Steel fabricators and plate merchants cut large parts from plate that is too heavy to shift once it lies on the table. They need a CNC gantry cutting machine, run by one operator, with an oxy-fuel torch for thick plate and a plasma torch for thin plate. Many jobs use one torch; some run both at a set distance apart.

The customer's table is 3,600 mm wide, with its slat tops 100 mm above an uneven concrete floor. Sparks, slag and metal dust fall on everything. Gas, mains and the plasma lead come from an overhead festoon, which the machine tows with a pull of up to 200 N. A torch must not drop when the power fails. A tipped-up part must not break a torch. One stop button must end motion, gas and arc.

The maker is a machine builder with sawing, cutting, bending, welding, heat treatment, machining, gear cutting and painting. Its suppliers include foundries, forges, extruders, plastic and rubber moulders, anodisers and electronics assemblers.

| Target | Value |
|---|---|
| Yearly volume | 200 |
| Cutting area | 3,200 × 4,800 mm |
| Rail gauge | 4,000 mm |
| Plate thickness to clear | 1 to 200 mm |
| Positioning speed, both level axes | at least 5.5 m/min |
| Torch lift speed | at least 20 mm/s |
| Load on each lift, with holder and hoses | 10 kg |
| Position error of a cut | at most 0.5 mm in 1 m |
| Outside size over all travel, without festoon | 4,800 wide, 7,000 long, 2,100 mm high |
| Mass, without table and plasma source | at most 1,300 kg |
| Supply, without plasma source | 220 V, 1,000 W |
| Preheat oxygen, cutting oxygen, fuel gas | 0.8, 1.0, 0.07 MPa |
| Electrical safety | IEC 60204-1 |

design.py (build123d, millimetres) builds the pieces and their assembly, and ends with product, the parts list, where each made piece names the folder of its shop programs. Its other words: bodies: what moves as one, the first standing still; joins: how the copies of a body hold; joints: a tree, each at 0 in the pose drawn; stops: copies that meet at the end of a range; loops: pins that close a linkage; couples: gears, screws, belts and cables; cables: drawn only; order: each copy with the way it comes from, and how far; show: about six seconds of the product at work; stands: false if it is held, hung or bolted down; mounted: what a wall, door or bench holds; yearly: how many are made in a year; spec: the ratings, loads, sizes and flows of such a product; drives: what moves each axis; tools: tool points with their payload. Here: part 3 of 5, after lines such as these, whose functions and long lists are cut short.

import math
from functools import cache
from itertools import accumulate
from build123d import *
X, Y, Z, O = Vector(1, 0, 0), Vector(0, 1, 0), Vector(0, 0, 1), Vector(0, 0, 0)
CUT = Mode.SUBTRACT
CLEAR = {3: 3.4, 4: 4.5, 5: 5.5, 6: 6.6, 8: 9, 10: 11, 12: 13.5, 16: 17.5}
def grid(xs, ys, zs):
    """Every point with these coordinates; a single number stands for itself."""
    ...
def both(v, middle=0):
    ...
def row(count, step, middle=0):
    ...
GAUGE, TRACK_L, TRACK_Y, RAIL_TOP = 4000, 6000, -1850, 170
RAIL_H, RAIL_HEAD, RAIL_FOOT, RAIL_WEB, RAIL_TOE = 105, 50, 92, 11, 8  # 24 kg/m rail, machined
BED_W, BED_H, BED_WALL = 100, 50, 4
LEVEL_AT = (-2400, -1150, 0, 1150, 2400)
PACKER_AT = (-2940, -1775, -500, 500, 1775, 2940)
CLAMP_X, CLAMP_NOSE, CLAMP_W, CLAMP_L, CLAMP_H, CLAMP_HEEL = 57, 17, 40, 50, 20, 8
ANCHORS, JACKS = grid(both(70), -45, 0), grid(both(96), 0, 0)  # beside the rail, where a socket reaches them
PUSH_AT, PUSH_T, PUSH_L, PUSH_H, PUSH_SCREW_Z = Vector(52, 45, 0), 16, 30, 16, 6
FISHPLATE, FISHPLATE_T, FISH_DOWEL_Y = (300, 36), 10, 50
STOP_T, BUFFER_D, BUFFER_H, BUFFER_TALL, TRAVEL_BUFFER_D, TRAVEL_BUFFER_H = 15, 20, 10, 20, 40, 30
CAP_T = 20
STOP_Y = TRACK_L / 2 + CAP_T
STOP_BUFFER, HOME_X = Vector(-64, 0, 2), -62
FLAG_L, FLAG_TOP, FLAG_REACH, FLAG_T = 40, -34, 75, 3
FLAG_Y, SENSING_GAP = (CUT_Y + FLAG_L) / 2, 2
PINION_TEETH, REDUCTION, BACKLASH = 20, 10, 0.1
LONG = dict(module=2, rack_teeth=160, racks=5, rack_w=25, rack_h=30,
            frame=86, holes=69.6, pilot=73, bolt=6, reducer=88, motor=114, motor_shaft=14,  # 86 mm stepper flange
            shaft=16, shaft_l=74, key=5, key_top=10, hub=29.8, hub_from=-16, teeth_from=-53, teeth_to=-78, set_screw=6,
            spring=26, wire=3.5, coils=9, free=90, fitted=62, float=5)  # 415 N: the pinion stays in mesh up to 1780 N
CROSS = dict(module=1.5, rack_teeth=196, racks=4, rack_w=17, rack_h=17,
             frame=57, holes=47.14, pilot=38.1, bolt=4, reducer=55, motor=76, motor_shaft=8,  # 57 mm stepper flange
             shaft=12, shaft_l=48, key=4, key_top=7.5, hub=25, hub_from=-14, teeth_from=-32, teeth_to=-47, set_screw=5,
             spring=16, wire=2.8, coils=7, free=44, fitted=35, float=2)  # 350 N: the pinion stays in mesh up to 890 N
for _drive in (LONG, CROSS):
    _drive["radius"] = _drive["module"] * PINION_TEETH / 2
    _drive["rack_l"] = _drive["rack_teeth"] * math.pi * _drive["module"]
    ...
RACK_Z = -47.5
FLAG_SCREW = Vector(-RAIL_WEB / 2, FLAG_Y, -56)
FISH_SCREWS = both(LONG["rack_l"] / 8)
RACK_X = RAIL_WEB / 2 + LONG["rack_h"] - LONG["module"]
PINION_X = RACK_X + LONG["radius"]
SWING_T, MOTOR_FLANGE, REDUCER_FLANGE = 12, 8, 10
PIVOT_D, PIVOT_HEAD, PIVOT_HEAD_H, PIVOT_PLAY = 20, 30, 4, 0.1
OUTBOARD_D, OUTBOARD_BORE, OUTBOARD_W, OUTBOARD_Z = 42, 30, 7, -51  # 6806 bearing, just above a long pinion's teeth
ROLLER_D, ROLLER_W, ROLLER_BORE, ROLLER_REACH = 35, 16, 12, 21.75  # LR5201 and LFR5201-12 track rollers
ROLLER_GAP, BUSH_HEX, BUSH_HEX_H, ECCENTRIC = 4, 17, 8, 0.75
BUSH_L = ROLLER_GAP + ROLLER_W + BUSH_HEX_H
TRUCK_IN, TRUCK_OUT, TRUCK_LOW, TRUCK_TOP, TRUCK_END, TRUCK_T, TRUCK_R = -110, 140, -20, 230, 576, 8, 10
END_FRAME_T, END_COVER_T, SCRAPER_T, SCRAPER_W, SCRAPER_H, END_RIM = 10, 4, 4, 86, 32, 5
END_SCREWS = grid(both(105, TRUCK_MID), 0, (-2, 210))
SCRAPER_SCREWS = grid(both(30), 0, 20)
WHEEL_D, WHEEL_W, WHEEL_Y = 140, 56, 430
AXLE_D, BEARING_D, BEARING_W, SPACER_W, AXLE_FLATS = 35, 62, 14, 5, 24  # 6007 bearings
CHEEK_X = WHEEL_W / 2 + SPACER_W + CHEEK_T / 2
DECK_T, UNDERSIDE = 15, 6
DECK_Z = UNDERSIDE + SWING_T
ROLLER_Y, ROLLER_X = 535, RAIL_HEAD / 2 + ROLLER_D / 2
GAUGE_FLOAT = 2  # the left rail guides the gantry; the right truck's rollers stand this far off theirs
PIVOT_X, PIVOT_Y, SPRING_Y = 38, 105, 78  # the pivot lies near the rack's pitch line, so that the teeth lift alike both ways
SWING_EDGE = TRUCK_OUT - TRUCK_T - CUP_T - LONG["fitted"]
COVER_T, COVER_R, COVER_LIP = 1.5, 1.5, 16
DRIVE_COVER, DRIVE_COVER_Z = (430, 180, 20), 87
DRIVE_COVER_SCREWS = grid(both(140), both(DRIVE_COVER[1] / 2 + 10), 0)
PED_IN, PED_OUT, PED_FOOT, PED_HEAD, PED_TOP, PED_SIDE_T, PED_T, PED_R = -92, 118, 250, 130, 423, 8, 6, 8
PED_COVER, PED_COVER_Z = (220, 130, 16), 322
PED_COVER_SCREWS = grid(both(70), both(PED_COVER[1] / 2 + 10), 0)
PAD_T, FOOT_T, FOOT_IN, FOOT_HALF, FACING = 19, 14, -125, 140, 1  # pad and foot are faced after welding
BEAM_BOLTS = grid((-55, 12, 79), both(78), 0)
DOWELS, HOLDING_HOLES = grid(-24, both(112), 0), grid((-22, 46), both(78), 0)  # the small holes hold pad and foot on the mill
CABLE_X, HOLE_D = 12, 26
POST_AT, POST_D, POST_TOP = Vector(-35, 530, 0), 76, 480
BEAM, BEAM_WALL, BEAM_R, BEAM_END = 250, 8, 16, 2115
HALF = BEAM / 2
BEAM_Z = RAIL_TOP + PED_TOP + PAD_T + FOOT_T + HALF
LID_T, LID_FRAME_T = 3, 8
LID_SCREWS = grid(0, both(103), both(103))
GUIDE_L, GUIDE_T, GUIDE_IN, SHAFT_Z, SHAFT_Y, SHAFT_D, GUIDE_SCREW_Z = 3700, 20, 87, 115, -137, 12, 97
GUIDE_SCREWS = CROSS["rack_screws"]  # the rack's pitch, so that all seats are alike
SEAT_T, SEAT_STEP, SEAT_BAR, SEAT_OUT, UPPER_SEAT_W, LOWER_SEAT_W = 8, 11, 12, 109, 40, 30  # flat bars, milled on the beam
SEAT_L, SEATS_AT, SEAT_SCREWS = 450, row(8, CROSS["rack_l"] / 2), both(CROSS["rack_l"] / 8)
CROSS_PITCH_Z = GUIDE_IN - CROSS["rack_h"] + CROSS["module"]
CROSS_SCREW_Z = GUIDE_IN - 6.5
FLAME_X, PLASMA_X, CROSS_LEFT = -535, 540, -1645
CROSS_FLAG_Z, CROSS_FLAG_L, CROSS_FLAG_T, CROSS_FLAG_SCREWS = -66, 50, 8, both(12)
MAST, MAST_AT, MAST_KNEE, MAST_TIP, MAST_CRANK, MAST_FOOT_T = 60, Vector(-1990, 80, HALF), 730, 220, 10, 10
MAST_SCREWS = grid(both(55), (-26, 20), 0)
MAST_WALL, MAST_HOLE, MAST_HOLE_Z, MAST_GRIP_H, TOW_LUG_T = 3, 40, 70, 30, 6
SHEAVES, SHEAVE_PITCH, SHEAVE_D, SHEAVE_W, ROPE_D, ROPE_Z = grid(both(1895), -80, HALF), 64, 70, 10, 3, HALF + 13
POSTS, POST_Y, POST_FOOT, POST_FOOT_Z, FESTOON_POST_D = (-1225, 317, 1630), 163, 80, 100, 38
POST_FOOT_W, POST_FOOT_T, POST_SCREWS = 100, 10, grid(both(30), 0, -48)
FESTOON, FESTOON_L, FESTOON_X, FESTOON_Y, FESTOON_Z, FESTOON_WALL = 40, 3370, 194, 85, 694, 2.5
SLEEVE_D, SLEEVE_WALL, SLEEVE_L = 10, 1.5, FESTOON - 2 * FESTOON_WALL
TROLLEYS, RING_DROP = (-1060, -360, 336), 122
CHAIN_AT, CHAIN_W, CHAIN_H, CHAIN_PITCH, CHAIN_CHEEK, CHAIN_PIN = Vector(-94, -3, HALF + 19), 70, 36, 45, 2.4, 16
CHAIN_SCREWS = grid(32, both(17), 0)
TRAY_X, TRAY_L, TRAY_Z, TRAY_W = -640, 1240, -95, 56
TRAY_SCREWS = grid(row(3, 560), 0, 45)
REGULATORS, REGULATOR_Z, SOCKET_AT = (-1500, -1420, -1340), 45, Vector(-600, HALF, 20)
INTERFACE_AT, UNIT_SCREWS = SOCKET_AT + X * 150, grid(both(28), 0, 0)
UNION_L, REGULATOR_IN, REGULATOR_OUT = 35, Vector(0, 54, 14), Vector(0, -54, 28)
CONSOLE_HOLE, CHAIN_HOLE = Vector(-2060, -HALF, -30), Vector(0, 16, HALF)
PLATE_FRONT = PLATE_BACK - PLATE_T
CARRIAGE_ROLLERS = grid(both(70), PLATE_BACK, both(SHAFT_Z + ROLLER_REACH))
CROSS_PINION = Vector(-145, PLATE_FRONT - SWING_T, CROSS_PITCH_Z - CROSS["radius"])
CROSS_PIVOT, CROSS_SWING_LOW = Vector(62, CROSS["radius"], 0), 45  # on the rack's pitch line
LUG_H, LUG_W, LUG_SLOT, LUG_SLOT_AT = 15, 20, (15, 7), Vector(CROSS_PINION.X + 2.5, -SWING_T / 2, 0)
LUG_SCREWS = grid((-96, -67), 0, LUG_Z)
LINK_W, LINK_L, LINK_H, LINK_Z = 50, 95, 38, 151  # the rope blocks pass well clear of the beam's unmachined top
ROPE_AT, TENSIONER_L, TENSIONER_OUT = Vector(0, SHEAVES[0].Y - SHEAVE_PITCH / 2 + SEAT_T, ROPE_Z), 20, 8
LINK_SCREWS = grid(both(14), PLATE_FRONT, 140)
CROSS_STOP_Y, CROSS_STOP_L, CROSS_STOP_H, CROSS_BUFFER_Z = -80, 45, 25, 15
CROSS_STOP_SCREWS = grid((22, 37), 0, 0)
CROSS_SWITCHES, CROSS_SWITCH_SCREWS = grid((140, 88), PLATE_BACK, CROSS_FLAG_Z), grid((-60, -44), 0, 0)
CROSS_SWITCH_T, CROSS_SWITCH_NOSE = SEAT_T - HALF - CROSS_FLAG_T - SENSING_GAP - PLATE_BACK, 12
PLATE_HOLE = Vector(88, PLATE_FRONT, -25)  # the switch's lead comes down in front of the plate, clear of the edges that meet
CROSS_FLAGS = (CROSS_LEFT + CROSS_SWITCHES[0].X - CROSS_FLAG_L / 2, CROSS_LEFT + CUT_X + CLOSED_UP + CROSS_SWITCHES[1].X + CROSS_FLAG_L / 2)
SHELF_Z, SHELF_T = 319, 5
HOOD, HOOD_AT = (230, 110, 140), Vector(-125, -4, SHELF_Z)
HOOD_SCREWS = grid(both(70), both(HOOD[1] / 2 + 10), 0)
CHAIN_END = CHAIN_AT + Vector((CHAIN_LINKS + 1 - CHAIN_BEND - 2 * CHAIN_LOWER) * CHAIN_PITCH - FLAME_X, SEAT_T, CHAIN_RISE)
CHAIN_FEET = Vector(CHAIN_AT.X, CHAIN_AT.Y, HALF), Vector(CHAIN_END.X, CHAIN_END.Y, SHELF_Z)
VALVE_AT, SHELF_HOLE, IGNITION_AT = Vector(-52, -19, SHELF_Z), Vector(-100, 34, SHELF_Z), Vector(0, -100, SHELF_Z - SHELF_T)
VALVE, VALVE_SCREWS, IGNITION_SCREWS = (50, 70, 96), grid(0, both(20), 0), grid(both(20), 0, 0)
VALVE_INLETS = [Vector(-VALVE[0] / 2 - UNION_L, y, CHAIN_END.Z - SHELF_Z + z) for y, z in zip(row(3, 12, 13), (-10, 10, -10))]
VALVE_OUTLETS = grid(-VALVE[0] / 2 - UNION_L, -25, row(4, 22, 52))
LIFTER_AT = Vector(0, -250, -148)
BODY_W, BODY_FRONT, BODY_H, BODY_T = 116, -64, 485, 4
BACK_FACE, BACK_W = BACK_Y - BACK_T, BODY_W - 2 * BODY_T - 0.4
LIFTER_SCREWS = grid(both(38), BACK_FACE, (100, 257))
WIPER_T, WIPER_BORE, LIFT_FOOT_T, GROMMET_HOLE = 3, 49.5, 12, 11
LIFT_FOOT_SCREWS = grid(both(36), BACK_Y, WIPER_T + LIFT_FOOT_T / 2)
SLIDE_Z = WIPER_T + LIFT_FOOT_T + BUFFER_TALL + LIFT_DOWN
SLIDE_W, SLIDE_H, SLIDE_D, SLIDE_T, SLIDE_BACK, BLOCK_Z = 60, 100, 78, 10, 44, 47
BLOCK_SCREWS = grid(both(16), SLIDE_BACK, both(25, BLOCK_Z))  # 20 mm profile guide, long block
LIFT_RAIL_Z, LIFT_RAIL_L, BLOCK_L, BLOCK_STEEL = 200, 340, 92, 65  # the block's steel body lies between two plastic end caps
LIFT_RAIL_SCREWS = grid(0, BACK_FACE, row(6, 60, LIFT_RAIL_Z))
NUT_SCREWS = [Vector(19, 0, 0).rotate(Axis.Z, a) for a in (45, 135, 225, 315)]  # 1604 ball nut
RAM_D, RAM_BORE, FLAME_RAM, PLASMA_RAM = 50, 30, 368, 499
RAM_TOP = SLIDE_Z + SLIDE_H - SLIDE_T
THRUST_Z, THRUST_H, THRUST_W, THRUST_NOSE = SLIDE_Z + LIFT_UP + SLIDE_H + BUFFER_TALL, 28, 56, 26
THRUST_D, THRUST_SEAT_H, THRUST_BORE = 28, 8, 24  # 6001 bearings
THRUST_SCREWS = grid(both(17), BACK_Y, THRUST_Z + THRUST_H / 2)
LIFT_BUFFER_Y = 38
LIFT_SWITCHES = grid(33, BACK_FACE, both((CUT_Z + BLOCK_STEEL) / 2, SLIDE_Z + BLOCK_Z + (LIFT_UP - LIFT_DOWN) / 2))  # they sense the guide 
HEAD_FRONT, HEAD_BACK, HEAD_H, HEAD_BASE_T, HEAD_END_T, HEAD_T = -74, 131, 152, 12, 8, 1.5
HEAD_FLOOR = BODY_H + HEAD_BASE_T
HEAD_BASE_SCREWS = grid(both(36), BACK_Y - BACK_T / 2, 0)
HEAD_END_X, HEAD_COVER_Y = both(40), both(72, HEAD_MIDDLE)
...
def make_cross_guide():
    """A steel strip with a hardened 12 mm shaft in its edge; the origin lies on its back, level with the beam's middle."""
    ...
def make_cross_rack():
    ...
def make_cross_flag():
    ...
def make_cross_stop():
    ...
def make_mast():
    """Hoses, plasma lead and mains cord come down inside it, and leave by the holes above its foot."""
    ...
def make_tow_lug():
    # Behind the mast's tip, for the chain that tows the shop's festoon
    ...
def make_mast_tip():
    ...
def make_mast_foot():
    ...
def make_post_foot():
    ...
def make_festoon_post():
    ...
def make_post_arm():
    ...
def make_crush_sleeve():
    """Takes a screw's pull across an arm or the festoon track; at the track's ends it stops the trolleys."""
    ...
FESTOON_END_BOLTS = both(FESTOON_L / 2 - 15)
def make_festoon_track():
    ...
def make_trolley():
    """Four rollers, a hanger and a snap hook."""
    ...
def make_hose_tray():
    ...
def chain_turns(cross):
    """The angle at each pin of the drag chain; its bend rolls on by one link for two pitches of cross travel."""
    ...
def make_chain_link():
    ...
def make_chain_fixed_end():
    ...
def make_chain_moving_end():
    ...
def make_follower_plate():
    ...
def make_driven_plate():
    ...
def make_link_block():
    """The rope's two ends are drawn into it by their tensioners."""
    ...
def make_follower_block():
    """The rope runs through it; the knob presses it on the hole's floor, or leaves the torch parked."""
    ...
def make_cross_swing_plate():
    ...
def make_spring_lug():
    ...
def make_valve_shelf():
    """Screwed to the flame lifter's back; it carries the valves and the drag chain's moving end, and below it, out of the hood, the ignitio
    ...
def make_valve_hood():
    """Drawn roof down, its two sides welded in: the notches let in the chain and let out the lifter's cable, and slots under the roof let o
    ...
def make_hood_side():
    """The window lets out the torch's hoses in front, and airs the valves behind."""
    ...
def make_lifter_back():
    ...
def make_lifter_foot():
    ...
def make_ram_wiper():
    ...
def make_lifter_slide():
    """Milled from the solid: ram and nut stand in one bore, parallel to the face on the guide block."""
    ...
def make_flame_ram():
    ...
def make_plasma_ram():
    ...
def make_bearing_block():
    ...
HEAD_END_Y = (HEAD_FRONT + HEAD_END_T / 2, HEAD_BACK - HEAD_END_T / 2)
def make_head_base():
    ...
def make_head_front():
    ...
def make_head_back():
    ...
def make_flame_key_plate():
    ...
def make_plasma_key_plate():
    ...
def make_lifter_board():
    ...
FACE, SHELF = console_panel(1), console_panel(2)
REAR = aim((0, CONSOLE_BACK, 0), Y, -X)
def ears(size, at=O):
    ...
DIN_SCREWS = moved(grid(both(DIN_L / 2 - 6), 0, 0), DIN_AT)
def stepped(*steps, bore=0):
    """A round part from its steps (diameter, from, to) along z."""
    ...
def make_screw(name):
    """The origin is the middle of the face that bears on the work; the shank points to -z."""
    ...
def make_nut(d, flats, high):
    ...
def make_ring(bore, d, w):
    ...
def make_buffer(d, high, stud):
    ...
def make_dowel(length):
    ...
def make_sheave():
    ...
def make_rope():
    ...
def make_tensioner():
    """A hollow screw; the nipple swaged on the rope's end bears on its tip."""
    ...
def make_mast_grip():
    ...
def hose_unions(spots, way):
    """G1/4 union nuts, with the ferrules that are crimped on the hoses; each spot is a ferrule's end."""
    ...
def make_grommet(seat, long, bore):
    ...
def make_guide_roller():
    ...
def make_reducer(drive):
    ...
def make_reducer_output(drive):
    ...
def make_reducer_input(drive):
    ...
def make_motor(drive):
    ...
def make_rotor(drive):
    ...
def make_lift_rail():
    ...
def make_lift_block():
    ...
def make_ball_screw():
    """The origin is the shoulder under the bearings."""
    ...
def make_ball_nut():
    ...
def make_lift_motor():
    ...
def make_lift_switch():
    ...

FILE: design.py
def make_cross_switch():
    with BuildPart() as switch:
        block((-68, CROSS_SWITCH_NOSE), (0, CROSS_SWITCH_T), both(9))
        hole(CLEAR[3], CROSS_SWITCH_SCREWS, Y, CROSS_SWITCH_T)
        hole(6, moved(CROSS_SWITCH_SCREWS, Y * CROSS_SWITCH_T), -Y, 3)
    return switch.part


def make_flame_torch():
    """Machine torch with a 35 mm barrel and three hand valves; the origin is the nozzle's tip."""
    with BuildPart() as torch:
        add(turned([(0, 0), (4.5, 0), (8, 14), (8, 48), (14, 52), (14, 72), (TORCH_D / 2, 76), (TORCH_D / 2, 440), (26, 452), (26, 490), (0, 490)]))
        block(both(32), both(9), (470, 490))
        for p in TORCH_INLETS:
            rod(16, Vector(p.X, p.Y, 480), Z, p.Z + 12 - 480)
        for at, way in ((Vector(-23, 0, 512), -X), (Vector(23, 0, 512), -Y), (Vector(0, 0, 462), -Y)):
            rod(8, at, way, 36)
            rod(22, at + way * 28, way, 10)
    return torch.part


def make_arrester():
    with BuildPart() as arrester:
        prism(hexagon(19), E, 0, 14)
        add(stepped((22, 14, 44), (14, 44, 58)))
        hole(16, O, Z, 13)
    return arrester.part


def make_igniter():
    """The origin lies in the bracket's underside; the pilot nozzle leans toward the torch."""
    with BuildPart() as igniter:
        add(stepped((IGNITER_D, -34, 50), (10, 50, 58)))
        lean = Vector(-0.4, 0, -1).normalized()
        rod(10, -Z * 30, lean, 44)
        rod(6, lean * 39 - Z * 30, Vector(-1, 0, -0.5).normalized(), 16)
        rod(4, Vector(0, 5, -30), Vector(-0.55, 0.1, -1).normalized(), 46)
    return igniter.part


def make_height_probe():
    with BuildPart() as probe:
        add(stepped((8, -8, 0), (10, 0, BRACKET_T), (14, BRACKET_T, BRACKET_T + PROBE_H)))
        hole(RING_WIRE, -Z * 8, Z, 50)
    return probe.part


def make_igniter_valve():
    with BuildPart() as valve:
        add(stepped((17, 0, 40), (11, 40, 56)))
        rod(20, Vector(0, -6, 22), -Y, 16)
        hole(10, O, Z, 9)
    return valve.part


def make_plasma_torch():
    with BuildPart() as torch:
        add(turned([(0, 80), (TORCH_D / 2, 80), (TORCH_D / 2, 395), (12, 405), (0, 405)]))
    return torch.part


def make_plasma_cap():
    with BuildPart() as cap:
        add(turned([(0, 0), (3, 0), (9, 14), (13, 30), (15, 80), (0, 80)]))
    return cap.part


def make_valve_block():
    w, h, high = VALVE
    with BuildPart() as valves:
        block(both(w / 2), both(h / 2), (0, high))
        hose_unions(VALVE_INLETS + VALVE_OUTLETS, X)
        for p in grid(both(13), both(16), 0):
            block(both(11, p.X), both(14, p.Y), (high, high + 36))
        block(both(w / 2), (h / 2, h / 2 + 20), (30, 90))
        hole(5, VALVE_SCREWS, Z, 12)
    return valves.part


def make_ignition_unit():
    with BuildPart() as unit:
        block(both(27), both(16), (-24, 0))
        hole(5, IGNITION_SCREWS, -Z, 12)
    return unit.part


def wall_plate():
    block(both(35), both(14), (0, 3))
    hole(CLEAR[5], UNIT_SCREWS, Z, 3)


def make_regulator():
    """z points away from the beam, y up: gauge and inlet above, outlet below."""
    with BuildPart() as regulator:
        wall_plate()
        add(stepped((42, 0, 52), (12, 52, 62), (34, 62, 82)))
        hose_unions([REGULATOR_IN], -Y)
        hose_unions([REGULATOR_OUT], Y)
        rod(40, Vector(0, 46, 32), Z, 22)
        rod(12, Vector(0, 0, 42), Y, 30)
    return regulator.part


def make_lead_socket():
    with BuildPart() as socket:
        wall_plate()
        block(both(20), both(22), (0, 56))
    return socket.part


def make_arc_interface():
    with BuildPart() as unit:
        wall_plate()
        block(both(21), both(45), (0, 60))
    return unit.part


def make_star_knob():
    with BuildPart() as knob:
        add(stepped((5, 0, 5), (8, 5, 35), (16, 35, 46), (40, 46, 58)))
        hole(14, [Vector(23, 0, 46).rotate(Axis.Z, a) for a in range(0, 360, 72)], Z, 12)
    return knob.part


def make_key(w, h, round_cap=False):
    """A tact switch with its cap, standing on the board."""
    with BuildPart() as key:
        block(both(6), both(6), (0, 5))
        rod(5, O, Z, 8)
        if round_cap:
            rod(w, Z * 7, Z, 8)
        else:
            prism(rect(w, h, 1.5), E, 7, 15)
    return key.part


def make_arc_display():
    with BuildPart() as display:
        block(both(22), both(8), (0, STANDOFF_H))
    return display.part


def make_screen():
    with BuildPart() as screen:
        block(both(119), both(88), (-2, 0))
        block(both(109), both(82), (-14, 0))
        block(both(SCREEN[0] / 2 - 1.5), both(SCREEN[1] / 2 - 1.5), (0, 2))
        hole(CLEAR[3], moved(SCREEN_SCREWS, -SCREEN_AT), -Z, 2)
    return screen.part


def make_panel_device(*front):
    """A 22 mm panel device: thread and contact block behind z = 0, its front steps above."""
    return stepped((19, -42, -14), (22, -14, 0), *front)


def make_main_switch():
    with BuildPart() as switch:
        add(make_panel_device((40, 0, 12)))
        prism(rect(9, 40, 3), E, 12, 24)
    return switch.part


def make_isolator():
    with BuildPart() as isolator:
        add(make_panel_device((40, 0, 18)))
        prism(rect(48, 48, 4), E, 0, 5)
        prism(rect(40, 10, 3), E, 18, 30)
        hole(6, Vector(10, -5, 24), Y, 10)  # for a padlock
    return isolator.part


def make_stop_button():
    with BuildPart() as button:
        add(make_panel_device((29, 0, 9), (18, 9, 18)))
        add(turned([(0, 18), (22, 18), (22, 24), (19, 29), (11, 32), (0, 33)]))
    return button.part


def make_module(size, fins=0):
    """A boxed electrical unit with two screw ears and a terminal strip on its lower side."""
    w, h, high = size
    with BuildPart() as module:
        block(both(w / 2), both(h / 2), (0, high))
        block(both(9), both(h / 2 + 12), (0, 2))
        block(both(w / 2 - 6), (-h / 2 - 1, -h / 2), (high - 18, high - 4))
        for z in row(fins, 9, high / 2):
            block((w / 2 - 12, w / 2), both(h / 2), both(2.5, z), CUT)
        hole(CLEAR[4], ears(size), Z, 2)
    return module.part


def make_din_rail():
    with BuildPart() as rail:
        prism(strip([(-17.5, 6.5), (-13.5, 6.5), (-13.5, 0), (13.5, 0), (13.5, 6.5), (17.5, 6.5)], 1, 0.5), W, -DIN_L / 2, DIN_L / 2)
        hole(CLEAR[4], moved(DIN_SCREWS, -DIN_AT), Z, 1)
    return rail.part


def make_din_unit(w, h, high):
    with BuildPart() as unit:
        block(both(w / 2), both(h / 2), (3, high - 16))
        block(both(w / 2), both(min(22, h / 2 - 6)), (high - 16, high))
        block(both(w / 2), both(16.5), (3, 7.5), CUT)
        block(both(w / 2), both(17.5), (6.5, 7.5), CUT)
    return unit.part


def make_fan():
    with BuildPart() as fan:
        prism(rect(80, 80, 4), E, -25, 0)
        hole(AIR_HOLE, O, -Z, 25)
        rod(34, -Z * 3, -Z, 20)
        with PolarLocations(0, 4):
            with Locations((27, 0, -13)):
                Box(24, 20, 1.5, rotation=(40, 0, 0))
        hole(4, FAN_SCREWS, -Z, 25)
    return fan.part


def make_air_filter():
    """The mat lies behind the louvres."""
    with BuildPart() as grille:
        prism(rect(120, 120, 6), E, 0, 16)
        hole(AIR_HOLE, O, Z, 10)
        for y in row(6, 10):
            prism(rect(60, 5, 2, 0, y), E, 0, 16, CUT)
        hole(CLEAR[4], FAN_SCREWS, Z, 2)
        hole(10, moved(FAN_SCREWS, Z * 2), Z, 14)
    return grille.part


def make_hinge_pin():
    # The lower half of a lift-off hinge, welded to the cabinet's side
    with BuildPart() as half:
        rod(HINGE_D, HINGE_AXIS, -Y, HINGE_HALF)
        block((HINGE_AXIS.X, 0), (-HINGE_HALF, 0), (-5, 0))
        rod(HINGE_PIN[0], HINGE_AXIS, Y, HINGE_PIN[1])
    return half.part


def make_hinge_socket():
    # The upper half, welded to the door's edge
    seat = GASKET_T - GASKET_SQUEEZE
    with BuildPart() as half:
        rod(HINGE_D, HINGE_AXIS, Y, HINGE_HALF)
        block((HINGE_AXIS.X, 0), (0, HINGE_HALF), (seat, seat + CABINET_DOOR_T))
        hole(HINGE_PIN[0] + 0.2, HINGE_AXIS, Y, HINGE_PIN[1] + 2)
    return half.part


def make_gland():
    with BuildPart() as gland:
        add(turned([(0, -8), (8, -8), (8, 0), (7.6, 0), (7.6, 5.5), (10.6, 5.5), (10.6, 19), (7.6, 25), (0, 25)]))
        prism(hexagon(19), E, 0, 3.5)
        hole(10, -Z * 8, Z, 33)
    return gland.part


# ---- Where things stand
SIDES = (-1, 1)
TRACKS = [Pos(s * GAUGE / 2, TRACK_Y, RAIL_TOP) * Rot(0, 0, 90 - 90 * s) for s in SIDES]
TRUCKS = [Pos(s * GAUGE / 2, 0, RAIL_TOP) * Rot(0, 0, 90 - 90 * s) for s in SIDES]
AXLES = [truck * aim((0, y, WHEEL_D / 2), X) for truck in TRUCKS for y in both(WHEEL_Y)]
TRUCK_ENDS = [truck * Pos(0, s * TRUCK_END, 0) for truck in TRUCKS for s in SIDES]
END_WAYS = [s for truck in TRUCKS for s in SIDES]
LONG_DRIVES = [truck * Pos(PINION_X, 0, DECK_Z) for truck in TRUCKS]
TOOTH = 360 / PINION_TEETH
LONG_SHAFTS = [drive * Rot(0, 0, (math.degrees(-s * TRACK_Y / LONG["radius"]) + TOOTH / 2) % TOOTH - TOOTH / 2) for drive, s in zip(LONG_DRIVES, SIDES)]
GIRDER = Pos(0, 0, BEAM_Z)
BEAM_ENDS = [GIRDER * Rot(0, 0, 90 - 90 * s) * Pos(BEAM_END, 0, 0) for s in SIDES]
CARRIAGES = FLAME, PLASMA = [GIRDER * Pos(x, -SEAT_T, 0) for x in (FLAME_X, PLASMA_X)]
CROSS_SENSORS = [c * Pos(p) for c, p in zip(CARRIAGES, CROSS_SWITCHES)]
CROSS_DRIVE = FLAME * aim(CROSS_PINION, -Y)
CROSS_SHAFT = CROSS_DRIVE * Rot(0, 0, 90 + math.degrees((FLAME_X + CROSS_PINION.X) / CROSS["radius"]))
ROLLER_SEATS = [*[truck * aim(p, -Z, Y) for truck, gap in zip(TRUCKS, (0, GAUGE_FLOAT)) for p in grid(both(ROLLER_X + gap), both(ROLLER_Y), UNDERSIDE)],
                *[c * aim(p, Y) for c in CARRIAGES for p in CARRIAGE_ROLLERS]]
PIVOTS = [truck * aim(p, -Z) for truck in TRUCKS for p in grid(PIVOT_X, both(PIVOT_Y), DECK_Z)] + [CROSS_DRIVE * Pos(CROSS_PIVOT - Z * SWING_T)]
SPRINGS = [truck * aim((SWING_EDGE, SPRING_Y, RELEASE_AT.Z), X) for truck in TRUCKS] + [CROSS_DRIVE * aim((0, -CROSS_SWING_LOW, -SWING_T / 2), -Y)]
RELEASE_HEADS = [truck * aim(RELEASE_AT + X * LONG["float"], X) for truck in TRUCKS]  # the heads stand off, so that the springs bear on the teeth
LIFTERS = [c * Pos(LIFTER_AT) for c in CARRIAGES]
SLIDES = [lifter * Pos(0, 0, SLIDE_Z) for lifter in LIFTERS]
KEYPADS = [lifter * aim((0, HEAD_FRONT, HEAD_FLOOR + KEY_PLATE_Z + 4), -Y) for lifter in LIFTERS]
RAM_ENDS = FLAME_END, PLASMA_END = [lifter * Pos(0, 0, RAM_TOP - length) for lifter, length in zip(LIFTERS, (FLAME_RAM, PLASMA_RAM))]
FLAME_TIP, PLASMA_TIP = (Pos(x, LIFTER_AT.Y + TORCH_Y - SEAT_T, TORCH_TIP) for x in (FLAME_X, PLASMA_X))
BRACKET = FLAME_TIP * Pos(0, 0, BRACKET_Z)
CHAIN_TURNS = chain_turns(0)
CHAIN = list(accumulate(CHAIN_TURNS[1:] + [0], lambda link, turn: link * Pos(-CHAIN_PITCH, 0, 0) * Rot(0, turn, 0), initial=GIRDER * Pos(CHAIN_AT)))
HOOD_PLACE = FLAME * Pos(HOOD_AT + Z * HOOD[2]) * Rot(180, 0, 0)
SWIVEL = Pos((TRUCKS[0] * Pos(POST_AT + Z * POST_TOP)).position) * Rot(0, 0, CONSOLE_SWING)
CONSOLE = SWIVEL * Pos(-SOCKET_ON)
CUPBOARD = GIRDER * aim(CABINET_AT, Y, -X)
CHASSIS_FACE, RIM = CUPBOARD * Pos(0, 0, CHASSIS_Z + CHASSIS_T), CUPBOARD * Pos(0, 0, CABINET[2])
DOOR = RIM * Pos(0, 0, GASKET_T - GASKET_SQUEEZE)
AIR_FILTERS = [DOOR * Pos(p + Z * CABINET_DOOR_T) for p in AIR_HOLES]
EARTHS = [*[CHASSIS_FACE * Pos(p) for p in EARTH_SCREWS], CUPBOARD * Pos(BEAM_EARTH + Z * COVER_T), DOOR * aim(DOOR_EARTH, -Z)]
MAST_BASE = GIRDER * Pos(MAST_AT + Z * MAST_FOOT_T)
MAST_BEND = MAST_BASE * Pos(0, 0, MAST_KNEE) * Rot(0, -MAST_CRANK, 0)
MAST_TOP = MAST_BEND * Pos(0, 0, MAST_TIP)
POST_FEET = [GIRDER * Pos(x, HALF, POST_FOOT_Z) for x in POSTS]
HANGERS = [GIRDER * Pos(x, FESTOON_Y, FESTOON_Z) for x in POSTS]
FESTOON_AT = GIRDER * Pos(FESTOON_X, FESTOON_Y, FESTOON_Z)
WALL_UNITS = [GIRDER * aim(p, Y, -X) for p in GAS_UNITS]
BUSHES = [GIRDER * aim(CONSOLE_HOLE, -Y), GIRDER * Pos(CHAIN_HOLE), GIRDER * aim(SOCKET_AT + X * 70, Y), *[CHASSIS_FACE * Pos(p) for p in CABINET_HOLES],
          FLAME * Pos(SHELF_HOLE), *[GIRDER * aim(p, -Z) for p in at_ends([X * CABLE_X], -HALF)]]
LEAD_CLIP = LIFTERS[1] * aim(CLIP_AT + Vector(0, HEAD_BACK, HEAD_FLOOR), Y, -X)
KEYS_Z, HEAD_KEYS_Z = PANEL_T - STANDOFF_H, KEY_PLATE_T - STANDOFF_H
FLIP = Rot(0, 180, 0)
PANEL_DEVICES = [(CONSOLE * FACE * Pos(MAIN_SWITCH_AT), PANEL_T), *[(CONSOLE * SHELF * Pos(p), PANEL_T) for p in [*BUTTONS_AT, STOP_BUTTON_AT]],
                 (CONSOLE * REAR * Pos(USB_AT), CONSOLE_T), *[(CUPBOARD * aim(p - X * COVER_T, X), COVER_T) for p in (INLET_AT, ISOLATOR_AT)]]
DEVICE_AT = [place * Pos(0, 0, t) for place, t in PANEL_DEVICES]

SCREWS = {
    "Clamp bolt": "ISO4017 M12x35", "Long rack screw": "ISO4762 M8x25", "Axle screw": "ISO4762 M10x40", "Roller screw": "ISO4762 M8x40",
    "Pivot screw": "ISO4762 M10x30", "Long release bolt with thread lock": "ISO4017 M6x90", "Cross release bolt with thread lock": "ISO4017 M6x60", "Long reducer screw": "ISO4762 M6x20", "Long motor screw": "ISO4762 M6x20",
    "Long pinion screw with thread lock": "ISO4026 M6x6", "Cover screw with thread lock": "ISO7380 M5x8", "End cover screw": "ISO7380 M6x12", "Scraper screw": "ISO7380 M6x16",
    "Beam bolt": "ISO4762 M16x40", "Squaring screw with thread lock": "ISO4026 M8x20", "Lid screw": "ISO7380 M6x12", "Guide screw": "ISO4762 M6x20",
    "Cross rack screw": "ISO7380 M5x25", "Stop screw": "ISO4762 M6x25", "Mast screw": "ISO4762 M8x20", "Post screw with thread lock": "ISO4762 M8x20",
    "Hanger screw": "ISO7380 M6x50", "Wall screw with thread lock": "ISO4762 M5x10", "Link screw": "ISO10642 M6x30", "Sheave screw": "ISO7380 M8x25",
    "Lug screw": "ISO4762 M6x30", "Cross reducer screw": "ISO4762 M4x16", "Cross motor screw": "ISO4762 M4x20",
    "Cross pinion screw with thread lock": "ISO4026 M5x5", "Switch screw": "ISO4762 M3x20", "Lifter screw": "ISO4762 M8x25", "Lift rail screw": "ISO4762 M5x20",
    "Slide screw": "ISO4762 M5x16", "Nut screw": "ISO4762 M5x30", "Foot screw": "ISO10642 M5x25", "Bearing block screw": "ISO4762 M6x25",
    "Head base screw": "ISO4762 M5x25", "Lift motor screw": "ISO4762 M4x20", "Head screw": "ISO10642 M4x20", "Body screw": "ISO7380 M4x12", "Panel screw": "ISO7380 M4x8",
    "Board screw with thread lock": "ISO7380 M3x6", "Screen screw": "ISO7380 M3x5", "Shelf screw with thread lock": "ISO4762 M6x16", "Valve screw": "ISO4762 M5x12",
    "Bracket set screw": "ISO4026 M5x10", "Breakaway screw": "ISO4762 M5x20",
    "Torch set screw": "ISO4026 M6x12", "Socket set screw": "ISO4026 M8x10", "Cabinet screw with thread lock": "ISO4762 M8x10", "Module screw": "ISO7380 M4x6",
    "Flag screw with thread lock": "ISO4762 M8x12", "Cross switch screw": "ISO4762 M3x25", "Clip screw with thread lock": "ISO7380 M6x10", "Earth screw": "ISO7380 M4x10",
    "Jack screw": "ISO4017 M12x70", "Rail set screw": "ISO4026 M8x25", "Fishplate screw": "ISO4762 M8x35", "Door screw": "ISO7380 M5x10", "Cross flag screw": "ISO10642 M5x16",
}


def copies(shape, frames, spots=(O,)):
    """The shape at each spot of each frame; a spot is a point or a place."""
    frames = frames if isinstance(frames, list) else [frames]
    return [frame * (p if isinstance(p, Location) else Pos(p)) * shape for frame in frames for p in spots]


def screws(name, frames, spots=(O,), head=Z, lift=0):
    """Screws whose heads point along head and bear lift above the spots."""
    return copies(make_screw(SCREWS[name]), frames, [aim(Vector(p) + head * lift, head) for p in spots])


def beside(name, frames, x, ys, zs):
    """Screws from both sides of something x wide."""
    return copies(make_screw(SCREWS[name]), frames, [aim(p, X * s) for s in SIDES for p in grid(s * x / 2, ys, zs)])


def on_ends(shape, t, start=0):
    """A flat piece, drawn from y = 0 to t, outside each end of the trucks."""
    return [end * Pos(0, start if s > 0 else -start - t, 0) * shape for end, s in zip(TRUCK_ENDS, END_WAYS)]


def end_screws(name, spots, lift):
    return [c for end, s in zip(TRUCK_ENDS, END_WAYS) for c in screws(name, end, spots, Y * s, lift)]


if __name__ == "__main__":
    buffer, tall_buffer = make_buffer(BUFFER_D, BUFFER_H, 6), make_buffer(BUFFER_D, BUFFER_TALL, 6)
    proximity_switch = stepped((12, 0, 62), (7, 62, 70))
    round_key, wide_key = make_key(13, 13, True), make_key(KEY_WIDE, KEY_H)
    standoff, gland, arrester = make_ring(3, STANDOFF_D, STANDOFF_H), make_gland(), make_arrester()
    lock_nut = make_nut(6, 10, 5.2) + stepped((9, 5.2, 7), bore=6)
    clinch_nut = stepped((CLINCH_HOLE, -0.9, 0), (7.9, 0, 2), bore=4)
    bearing_seats = [Pos(0, 0, -WHEEL_W / 2), Pos(0, 0, WHEEL_W / 2 - BEARING_W)]
    thrust_seats = grid(0, 0, (THRUST_Z, THRUST_Z + THRUST_H - THRUST_SEAT_H))
    lead_grommet, din_units = make_grommet(GROMMET_HOLE, LIFT_FOOT_T, 6.5), {name: CHASSIS_FACE * Pos(DIN_AT + X * x) * make_din_unit(*size) for name, (x, *size) in DIN_UNITS.items()}
    covered = moved(DRIVE_COVER_SCREWS, Z * (DRIVE_COVER[2] - COVER_T)), moved(PED_COVER_SCREWS, Z * (PED_COVER[2] - COVER_T))
    assembly = Compound(children=[
        *copies(make_rail_bed(), TRACKS, [Z * (BED_H / 2 - RAIL_TOP)]),  # Rail bed
        *copies(make_bed_cap(), TRACKS, grid(0, both(STOP_Y - CAP_T / 2), BED_H / 2 - RAIL_TOP)),  # Bed cap
        *copies(make_levelling_plate(), TRACKS, grid(0, LEVEL_AT, BED_H - RAIL_TOP)),  # Levelling plate
        *copies(make_packer(), TRACKS, grid(0, PACKER_AT, BED_H - RAIL_TOP)),  # Packer
        *copies(make_push_block(), TRACKS, [Pos(s * PUSH_AT.X, y + PUSH_AT.Y, -RAIL_H) * Rot(0, 0, 90 - 90 * s) for s in SIDES for y in LEVEL_AT]),  # Push block
        *copies(make_end_stop(), TRACKS, grid(0, both(STOP_Y + STOP_T / 2), 0)),  # End stop
        *copies(make_buffer(TRAVEL_BUFFER_D, TRAVEL_BUFFER_H, 8), TRACKS, [aim(STOP_BUFFER + Y * s * STOP_Y, Y * -s) for s in SIDES]),  # Travel buffer
        *copies(make_rail(), TRACKS, [Rot(0, 0, 0), Rot(0, 0, 180)]),  # Rail
        *copies(make_rail_clamp(), TRACKS, [Pos(s * CLAMP_X, y, -RAIL_H) * Rot(0, 0, 90 - 90 * s) for s in SIDES for y in LEVEL_AT]),  # Rail clamp
        *screws("Clamp bolt", TRACKS, grid(both(CLAMP_X), LEVEL_AT, CLAMP_H - RAIL_H)),  # Clamp bolt
        *beside("Rail set screw", TRACKS, RAIL_FOOT + 2 * 25, [y + PUSH_AT.Y for y in LEVEL_AT], PUSH_SCREW_Z - RAIL_H),  # Rail set screw
        *screws("Jack screw", TRACKS, [p + Vector(0, y, -RAIL_TOP) for y in LEVEL_AT for p in JACKS], lift=70),  # Jack screw
        *copies(make_long_rack(), TRACKS, [Pos(p) * Rot(0, 0, -90) for p in grid(RACK_X, LONG["rack_at"], RACK_Z)]),  # Long rack
        *copies(make_limit_flag(), TRACKS, grid(0, both(FLAG_Y), 0)),  # Limit flag
        *screws("Flag screw with thread lock", TRACKS, grid(FLAG_SCREW.X, both(FLAG_Y), FLAG_SCREW.Z), -X, FLAG_T),  # Flag screw with thread lock
        *screws("Long rack screw", TRACKS, grid(-RAIL_WEB / 2, [y for y in LONG["rack_screws"] if abs(y) > FISHPLATE[0] / 2], RACK_Z), -X),  # Long rack screw
        *copies(make_fishplate(), TRACKS, [(-RAIL_WEB / 2, 0, RACK_Z)]),  # Fishplate
        *copies(make_dowel(20), TRACKS, [aim(p, X) for p in grid(-RAIL_WEB / 2 - FISHPLATE_T, both(FISH_DOWEL_Y), RACK_Z)]),  # Rail dowel
        *screws("Fishplate screw", TRACKS, grid(-RAIL_WEB / 2, FISH_SCREWS, RACK_Z), -X, FISHPLATE_T),  # Fishplate screw

        *copies(make_truck_shell(), TRUCKS),  # Truck shell
        *copies(make_truck_side(), TRUCKS),  # Truck side
        *copies(make_end_frame(), TRUCKS, grid(0, (END_FRAME_T - TRUCK_END, TRUCK_END), 0)),  # End frame
        *copies(make_wheel_cheek(), TRUCKS, grid(both(CHEEK_X), both(WHEEL_Y), WHEEL_D / 2)),  # Wheel cheek
        *copies(make_roller_bar(), TRUCKS[0], grid(0, both(ROLLER_Y), UNDERSIDE)),  # Roller bar
        *copies(make_floating_roller_bar(), TRUCKS[1], grid(0, both(ROLLER_Y), UNDERSIDE)),  # Floating roller bar
        *copies(make_drive_deck(), TRUCKS, [Z * DECK_Z]),  # Drive deck
        *copies(make_pedestal_side(), TRUCKS, [X * PED_IN]),  # Pedestal side
        *copies(make_pedestal_hatch_side(), TRUCKS, [X * PED_OUT]),  # Pedestal hatch side
        *copies(make_pedestal_saddle(), TRUCKS),  # Pedestal saddle
        *copies(make_pedestal_pad(), TRUCKS, [Z * PED_TOP]),  # Pedestal pad
        TRUCKS[0] * Pos(POST_AT + Z * TRUCK_TOP) * make_console_post(),  # Console post-1
        *copies(make_wheel(), AXLES),  # Wheel
        *copies(make_ring(53, BEARING_D, BEARING_W), AXLES, bearing_seats),  # Wheel bearing outer ring
        *copies(make_ring(AXLE_D, 52.9, BEARING_W), AXLES, bearing_seats),  # Wheel bearing inner ring
        *copies(make_bearing_sleeve(), AXLES, [Z * (BEARING_W - WHEEL_W / 2)]),  # Bearing sleeve
        *copies(make_axle(), AXLES),  # Axle
        *copies(make_axle_spacer(), AXLES, [aim(Z * s * WHEEL_W / 2, Z * s) for s in SIDES]),  # Axle spacer
        *screws("Axle screw", AXLES, grid(0, -AXLE_FLATS / 2, both(CHEEK_X)), -Y),  # Axle screw
        *copies(make_eccentric_bush(), ROLLER_SEATS),  # Eccentric bush
        *copies(make_ring(ROLLER_BORE, ROLLER_D, ROLLER_W), ROLLER_SEATS[:8], [Z * ROLLER_GAP]),  # Side roller
        *copies(make_guide_roller(), ROLLER_SEATS[8:], [Z * ROLLER_GAP]),  # Guide roller
        *copies(make_roller_spacer(), ROLLER_SEATS),  # Roller spacer
        *screws("Roller screw", ROLLER_SEATS, [Vector(ECCENTRIC, 0, BUSH_L)]),  # Roller screw
        *copies(make_long_swing_plate(), LONG_DRIVES),  # Long swing plate
        *copies(make_pinion_housing(), LONG_DRIVES),  # Pinion housing
        *copies(make_ring(36.1, OUTBOARD_D, OUTBOARD_W), LONG_DRIVES, [Z * OUTBOARD_Z]),  # Pinion bearing outer ring
        *copies(make_ring(OUTBOARD_BORE, 36, OUTBOARD_W), LONG_DRIVES, [Z * OUTBOARD_Z]),  # Pinion bearing inner ring
        *copies(make_reducer(LONG), LONG_DRIVES),  # Long reducer
        *copies(make_reducer_output(LONG), LONG_SHAFTS),  # Long reducer output
        *copies(make_reducer_input(LONG), LONG_DRIVES),  # Long reducer input
        *copies(make_motor(LONG), LONG_DRIVES, [Z * LONG["reducer"]]),  # Long motor
        *copies(make_rotor(LONG), LONG_DRIVES, [Z * LONG["reducer"]]),  # Long motor rotor
        *copies(make_long_pinion(), LONG_SHAFTS),  # Long pinion
        *screws("Long pinion screw with thread lock", LONG_SHAFTS, [Vector(LONG["key_top"] + 6, 0, LONG["set_at"])], X),  # Long pinion screw with thread lock
        *screws("Long reducer screw", LONG_DRIVES, LONG["corners"], Z, REDUCER_FLANGE),  # Long reducer screw
        *screws("Long motor screw", LONG_DRIVES, LONG["corners"], Z, LONG["reducer"] + MOTOR_FLANGE),  # Long motor screw
        *copies(make_pivot_bush(), PIVOTS),  # Pivot bush
        *screws("Pivot screw", PIVOTS, lift=SWING_T + PIVOT_PLAY + PIVOT_HEAD_H),  # Pivot screw
        *copies(make_travel_spring(), SPRINGS[:2]),  # Travel spring
        *copies(make_spring_cup(), SPRINGS[:2], [Z * LONG["fitted"]]),  # Spring cup
        SPRINGS[2] * make_drive_spring(),  # Drive spring-1
        *copies(make_ring(6.6, 22, 2), RELEASE_HEADS),  # Release washer
        *screws("Long release bolt with thread lock", RELEASE_HEADS, lift=2),  # Long release bolt with thread lock
        *screws("Cross release bolt with thread lock", SPRINGS[2], lift=CROSS["fitted"] + LUG_H + CROSS["float"]),  # Cross release bolt with thread lock
        *copies(proximity_switch, TRUCKS, [Vector(HOME_X, 0, FLAG_TOP + SENSING_GAP)]),  # Home switch
        *copies(make_nut(12, 18, 6), TRUCKS, [aim((HOME_X, 0, DECK_Z), -Z)]),  # Switch nut
        *copies(make_drive_cover(), TRUCKS, [DRIVE_COVER_AT]),  # Drive cover
        *copies(make_pedestal_cover(), TRUCKS, [PED_COVER_AT]),  # Pedestal cover
        *screws("Cover screw with thread lock", [truck * DRIVE_COVER_AT for truck in TRUCKS], covered[0], -Z),  # Cover screw with thread lock
        *screws("Cover screw with thread lock", [truck * PED_COVER_AT for truck in TRUCKS], covered[1], -Z),  # Cover screw with thread lock
        *on_ends(make_end_cover(), END_COVER_T),  # End cover
        *on_ends(make_scraper(), SCRAPER_T, END_COVER_T),  # Scraper
        *end_screws("End cover screw", END_SCREWS, END_COVER_T),  # End cover screw
        *end_screws("Scraper screw", SCRAPER_SCREWS, END_COVER_T + SCRAPER_T),  # Scraper screw
        *copies(make_dowel(30), TRUCKS, moved(DOWELS, Z * (PED_TOP + 2))),  # Dowel

        GIRDER * make_beam(),  # Beam-1
        *copies(make_beam_foot(), TRUCKS, [Z * (PED_TOP + PAD_T)]),  # Beam foot
        *copies(make_lid_frame(), BEAM_ENDS),  # Lid frame
        *copies(make_cross_flag(), GIRDER, grid(CROSS_FLAGS, -HALF, CROSS_FLAG_Z)),  # Cross flag
        *screws("Cross flag screw", [GIRDER * Pos(x, -HALF, CROSS_FLAG_Z) for x in CROSS_FLAGS], grid(CROSS_FLAG_SCREWS, 0, 0), -Y, CROSS_FLAG_T),  # Cross flag screw
        *copies(make_upper_guide_seat(), GIRDER, grid(SEATS_AT, -HALF, 0)),  # Upper guide seat
        *copies(make_lower_guide_seat(), GIRDER * FLIP, grid(SEATS_AT, -HALF, 0)),  # Lower guide seat
        *screws("Beam bolt", GIRDER, at_ends(BEAM_BOLTS, BEAM_WALL - HALF)),  # Beam bolt
        *copies(make_screw(SCREWS["Squaring screw with thread lock"]), TRUCKS, [aim(p + Vector(0, 25 * s, PED_TOP + PAD_T + FOOT_T / 2), Y * s) for p, s in zip(DOWELS, SIDES)]),  # Squaring screw with thread lock
        *copies(stepped((HOLE_D + 0.5, -7, 0), (HOLE_D + 4, 0, 1.5)), GIRDER, [p for p in at_ends(BEAM_BOLTS, HALF) if p.X > 0 or p.Y < 0]),  # Blanking plug
        *copies(make_beam_lid(), BEAM_ENDS),  # Beam lid
        *screws("Lid screw", BEAM_ENDS, LID_SCREWS, X, LID_T),  # Lid screw
        *copies(make_cross_guide(), GIRDER * Pos(0, -HALF - SEAT_T, 0), [Rot(0, 0, 0), FLIP]),  # Cross guide
        *screws("Guide screw", GIRDER, grid(GUIDE_SCREWS, -HALF - SEAT_T, both(GUIDE_SCREW_Z)), -Y, GUIDE_T - 7),  # Guide screw
        *copies(make_cross_rack(), GIRDER, [aim(p, -Y, -X) for p in grid(CROSS["rack_at"], -HALF - SEAT_STEP, CROSS_PITCH_Z)]),  # Cross rack
        *screws("Cross rack screw", GIRDER, grid(CROSS["rack_screws"], -HALF - SEAT_STEP, CROSS_SCREW_Z), -Y, CROSS["rack_w"]),  # Cross rack screw
        *copies(make_cross_stop(), GIRDER, CROSS_STOPS),  # Cross stop
        *screws("Stop screw", [GIRDER * stop for stop in CROSS_STOPS], CROSS_STOP_SCREWS, Z, CROSS_STOP_H - 7),  # Stop screw
        *copies(buffer, GIRDER, [stop * aim(Z * CROSS_BUFFER_Z, -X) for stop in CROSS_STOPS]),  # Buffer
        *copies(make_sheave(), GIRDER, SHEAVES),  # Sheave
        *screws("Sheave screw", GIRDER, SHEAVES, Z, ROPE_Z - HALF + SHEAVE_W / 2),  # Sheave screw
        GIRDER * Pos(0, SHEAVES[0].Y, ROPE_Z) * make_rope(),  # Follower rope-1
        GIRDER * Pos(MAST_AT) * make_mast_foot(),  # Mast foot-1
        MAST_BASE * make_mast(),  # Mast-1
        MAST_BEND * make_mast_tip(),  # Mast tip-1
        MAST_TOP * Pos(0, MAST / 2, -60) * make_tow_lug(),  # Tow lug-1
        MAST_TOP * make_mast_grip(),  # Mast grip-1
        *copies(make_grommet(MAST_HOLE, MAST_WALL, MAST_HOLE - 3), MAST_BASE, [aim((s * MAST / 2, 0, MAST_HOLE_Z), X * s) for s in SIDES]),  # Mast grommet
        *screws("Mast screw", MAST_BASE, MAST_SCREWS),  # Mast screw
        *copies(make_post_foot(), POST_FEET),  # Post foot
        *copies(make_festoon_post(), POST_FEET, [Y * (POST_Y - HALF)]),  # Festoon post
        *copies(make_post_arm(), HANGERS, [Z * 1.5 * FESTOON]),  # Post arm
        *screws("Post screw with thread lock", POST_FEET, POST_SCREWS, Y, POST_FOOT_T),  # Post screw with thread lock
        FESTOON_AT * make_festoon_track(),  # Festoon track-1
        *screws("Hanger screw", HANGERS, [Z * (FESTOON - FESTOON_WALL)], -Z),  # Hanger screw
        *screws("Hanger screw", FESTOON_AT, grid(FESTOON_END_BOLTS, -FESTOON / 2, 15), -Y),  # Hanger screw
        *copies(make_crush_sleeve(), HANGERS, [Z * (FESTOON + FESTOON_WALL)]),  # Crush sleeve
        *copies(make_crush_sleeve(), FESTOON_AT, [aim(p, Y) for p in grid(FESTOON_END_BOLTS, -SLEEVE_L / 2, 15)]),  # Crush sleeve
        *copies(lock_nut, HANGERS, [Z * 2 * FESTOON]),  # Hanger nut
        *copies(lock_nut, FESTOON_AT, [aim(p, Y) for p in grid(FESTOON_END_BOLTS, FESTOON / 2, 15)]),  # Hanger nut
        *copies(make_trolley(), GIRDER, grid(TROLLEYS, FESTOON_Y, FESTOON_Z)),  # Trolley
        GIRDER * Pos(TRAY_X, HALF, TRAY_Z) * make_hose_tray(),  # Hose tray-1
        *screws("Cover screw with thread lock", GIRDER * Pos(TRAY_X, HALF, TRAY_Z), TRAY_SCREWS, Y, COVER_T),  # Cover screw with thread lock
        *copies(make_regulator(), WALL_UNITS[:2]),  # Regulator
        WALL_UNITS[2] * make_regulator(),  # Fuel regulator-1
        WALL_UNITS[3] * make_lead_socket(),  # Lead socket-1
        WALL_UNITS[4] * make_arc_interface(),  # Arc interface-1
        *screws("Wall screw with thread lock", WALL_UNITS, UNIT_SCREWS, Z, 3),  # Wall screw with thread lock
        GIRDER * Pos(CHAIN_AT) * make_chain_fixed_end(),  # Chain fixed end-1
        *screws("Wall screw with thread lock", GIRDER * Pos(CHAIN_FEET[0]), CHAIN_SCREWS, Z, 3),  # Wall screw with thread lock
        *copies(make_chain_link(), CHAIN[:-1]),  # Chain link
        FLAME * Pos(CHAIN_END) * make_chain_moving_end(),  # Chain moving end-1
        *copies(stepped((CHAIN_PIN, -2 * CHAIN_CHEEK - 0.2, 0)), CHAIN, [aim(Y * s * CHAIN_W / 2, Y * s) for s in SIDES]),  # Chain pin
        *copies(make_grommet(HOLE_D, 26, HOLE_D - 3), BUSHES),  # Cable bush

        FLAME * make_driven_plate(),  # Driven plate-1
        PLASMA * make_follower_plate(),  # Follower plate-1
        FLAME * make_link_block(),  # Link block-1
        PLASMA * make_follower_block(),  # Follower block-1
        *screws("Link screw", CARRIAGES, LINK_SCREWS, -Y),  # Link screw
        *copies(make_tensioner(), FLAME * Pos(ROPE_AT), [aim(X * s * (LINK_W / 2 + TENSIONER_OUT), X * s) for s in SIDES]),  # Rope tensioner
        PLASMA * Pos(ROPE_AT + Z * ROPE_D / 2) * make_star_knob(),  # Clamp knob-1
        CROSS_DRIVE * make_cross_swing_plate(),  # Cross swing plate-1
        CROSS_DRIVE * make_reducer(CROSS),  # Cross reducer-1
        CROSS_SHAFT * make_reducer_output(CROSS),  # Cross reducer output-1
        CROSS_DRIVE * make_reducer_input(CROSS),  # Cross reducer input-1
        CROSS_DRIVE * Pos(0, 0, CROSS["reducer"]) * make_motor(CROSS),  # Cross motor-1
        CROSS_DRIVE * Pos(0, 0, CROSS["reducer"]) * make_rotor(CROSS),  # Cross motor rotor-1
        CROSS_SHAFT * make_cross_pinion(),  # Cross pinion-1
        *screws("Cross pinion screw with thread lock", CROSS_SHAFT, [Vector(CROSS["hub"] / 2, 0, CROSS["set_at"])], X),  # Cross pinion screw with thread lock
        *screws("Cross reducer screw", CROSS_DRIVE, CROSS["corners"], Z, REDUCER_FLANGE),  # Cross reducer screw
        *screws("Cross motor screw", CROSS_DRIVE, CROSS["corners"], Z, CROSS["reducer"] + MOTOR_FLANGE),  # Cross motor screw
        FLAME * Pos(0, PLATE_FRONT, 0) * make_spring_lug(),  # Spring lug-1
        *screws("Lug screw", FLAME, LUG_SCREWS, -Y, LUG_W - PLATE_FRONT),  # Lug screw
        *copies(make_cross_switch(), CROSS_SENSORS),  # Cross limit switch
        *screws("Cross switch screw", CROSS_SENSORS, CROSS_SWITCH_SCREWS, Y, CROSS_SWITCH_T - 3),  # Cross switch screw
        FLAME * make_valve_shelf(),  # Valve shelf-1
        *screws("Shelf screw with thread lock", LIFTERS[0], SHELF_SCREWS, Y, SHELF_T),  # Shelf screw with thread lock
        FLAME * Pos(VALVE_AT) * make_valve_block(),  # Valve block-1
        FLAME * Pos(IGNITION_AT) * make_ignition_unit(),  # Ignition unit-1
        *screws("Valve screw", FLAME, moved(VALVE_SCREWS, VALVE_AT), -Z, SHELF_T),  # Valve screw
        *screws("Valve screw", FLAME, moved(IGNITION_SCREWS, IGNITION_AT), Z, SHELF_T),  # Valve screw
        *screws("Valve screw", FLAME, moved(CHAIN_SCREWS, CHAIN_FEET[1]), -Z, SHELF_T),  # Valve screw
        HOOD_PLACE * make_valve_hood(),  # Valve hood-1
        *copies(make_hood_side(), HOOD_PLACE, [Rot(0, 0, 0), Rot(0, 0, 180)]),  # Hood side
        *screws("Cover screw with thread lock", FLAME * Pos(HOOD_AT), HOOD_SCREWS, Z, COVER_T),  # Cover screw with thread lock

        *copies(make_lifter_back(), LIFTERS),  # Lifter back
        *screws("Lifter screw", LIFTERS, LIFTER_SCREWS, -Y),  # Lifter screw
        *copies(make_lift_rail(), LIFTERS, [Vector(0, BACK_FACE, LIFT_RAIL_Z)]),  # Lift rail
        *screws("Lift rail screw", LIFTERS, LIFT_RAIL_SCREWS, -Y, 9),  # Lift rail screw
        *copies(make_lift_block(), SLIDES, [Vector(0, BACK_FACE, BLOCK_Z)]),  # Lift block
        *copies(make_lifter_slide(), SLIDES),  # Lifter slide
        *screws("Slide screw", SLIDES, BLOCK_SCREWS, -Y, SLIDE_T),  # Slide screw
        LIFTERS[0] * Pos(0, 0, RAM_TOP) * make_flame_ram(),  # Flame ram-1
        LIFTERS[1] * Pos(0, 0, RAM_TOP) * make_plasma_ram(),  # Plasma ram-1
        *copies(make_ball_nut(), SLIDES, [Z * SLIDE_H]),  # Ball nut
        *copies(make_ball_screw(), LIFTERS, [Z * THRUST_Z]),  # Ball screw
        *screws("Nut screw", SLIDES, NUT_SCREWS, Z, SLIDE_H + 10),  # Nut screw
        *copies(make_bearing_block(), LIFTERS, [Z * THRUST_Z]),  # Bearing block
        *copies(make_ring(17.2, THRUST_D, THRUST_SEAT_H), LIFTERS, thrust_seats),  # Screw bearing outer ring
        *copies(make_ring(12, 17.1, THRUST_SEAT_H), LIFTERS, thrust_seats),  # Screw bearing inner ring
        *copies(make_nut(12, 19, 8), LIFTERS, [Z * (THRUST_Z + THRUST_H + 1)]),  # Lock nut
        *copies(make_ring(12.1, 17, 1), LIFTERS, [Z * (THRUST_Z + THRUST_H)]),  # Shim ring
        *screws("Bearing block screw", LIFTERS, THRUST_SCREWS, Y),  # Bearing block screw
        *copies(make_ring(8, 25, 34), LIFTERS, [Z * (BODY_H - 38)]),  # Coupling
        *copies(make_lifter_foot(), LIFTERS),  # Lifter foot
        *screws("Foot screw", LIFTERS, LIFT_FOOT_SCREWS, Y),  # Foot screw

        *copies(make_ram_wiper(), LIFTERS),  # Ram wiper
        *copies(lead_grommet, LIFTERS, [aim(SENSOR_HOLE + Z * WIPER_T, -Z)]),  # Lead grommet
        *copies(lead_grommet, CARRIAGES, [aim(PLATE_HOLE, -Y)]),  # Lead grommet
        *copies(tall_buffer, LIFTERS, [aim((0, LIFT_BUFFER_Y, WIPER_T + LIFT_FOOT_T), Z), aim((0, LIFT_BUFFER_Y, THRUST_Z), -Z)]),  # Lift buffer
        *copies(make_lift_switch(), LIFTERS, LIFT_SWITCHES),  # Lift limit switch
        *screws("Switch screw", LIFTERS, [p + q for p in LIFT_SWITCHES for q in grid(0, 0, both(9))], -Y, 12),  # Switch screw
        *copies(make_head_base(), LIFTERS, [Z * BODY_H]),  # Head base
        *screws("Head base screw", LIFTERS, HEAD_BASE_SCREWS, Z, HEAD_FLOOR),  # Head base screw
        *copies(make_lift_motor(), LIFTERS, [Z * HEAD_FLOOR]),  # Lift motor
        *copies(stepped((8, -31, 13), (20, 12.05, 22.05)), LIFTERS, [Z * HEAD_FLOOR]),  # Lift motor shaft
        *copies(make_head_front(), LIFTERS, [Vector(0, HEAD_END_Y[0], HEAD_FLOOR)]),  # Head front
        *copies(make_head_back(), LIFTERS, [Vector(0, HEAD_END_Y[1], HEAD_FLOOR)]),  # Head back
        *screws("Lift motor screw", LIFTERS, LIFT_MOTOR_SCREWS, -Z, -BODY_H),  # Lift motor screw
        *screws("Head screw", LIFTERS, grid(HEAD_END_X, HEAD_END_Y, BODY_H), -Z),  # Head screw
        *copies(gland, LIFTERS, [aim((0, HEAD_BACK, HEAD_FLOOR + 50), Y)]),  # Gland
        KEYPADS[0] * make_flame_key_plate(),  # Flame key plate-1
        KEYPADS[1] * make_plasma_key_plate(),  # Plasma key plate-1
        *copies(standoff, KEYPADS, [aim(p + Z * KEY_PLATE_T, -Z) for p in LIFTER_BOARD_HOLES]),  # Standoff
        *copies(make_lifter_board(), KEYPADS, [Pos(0, 0, HEAD_KEYS_Z) * FLIP]),  # Lifter board
        *screws("Board screw with thread lock", KEYPADS, LIFTER_BOARD_HOLES, -Z, BOARD_T - HEAD_KEYS_Z),  # Board screw with thread lock
        *screws("Board screw with thread lock", KEYPADS, KEY_PLATE_SCREWS, Z, KEY_PLATE_T),  # Board screw with thread lock
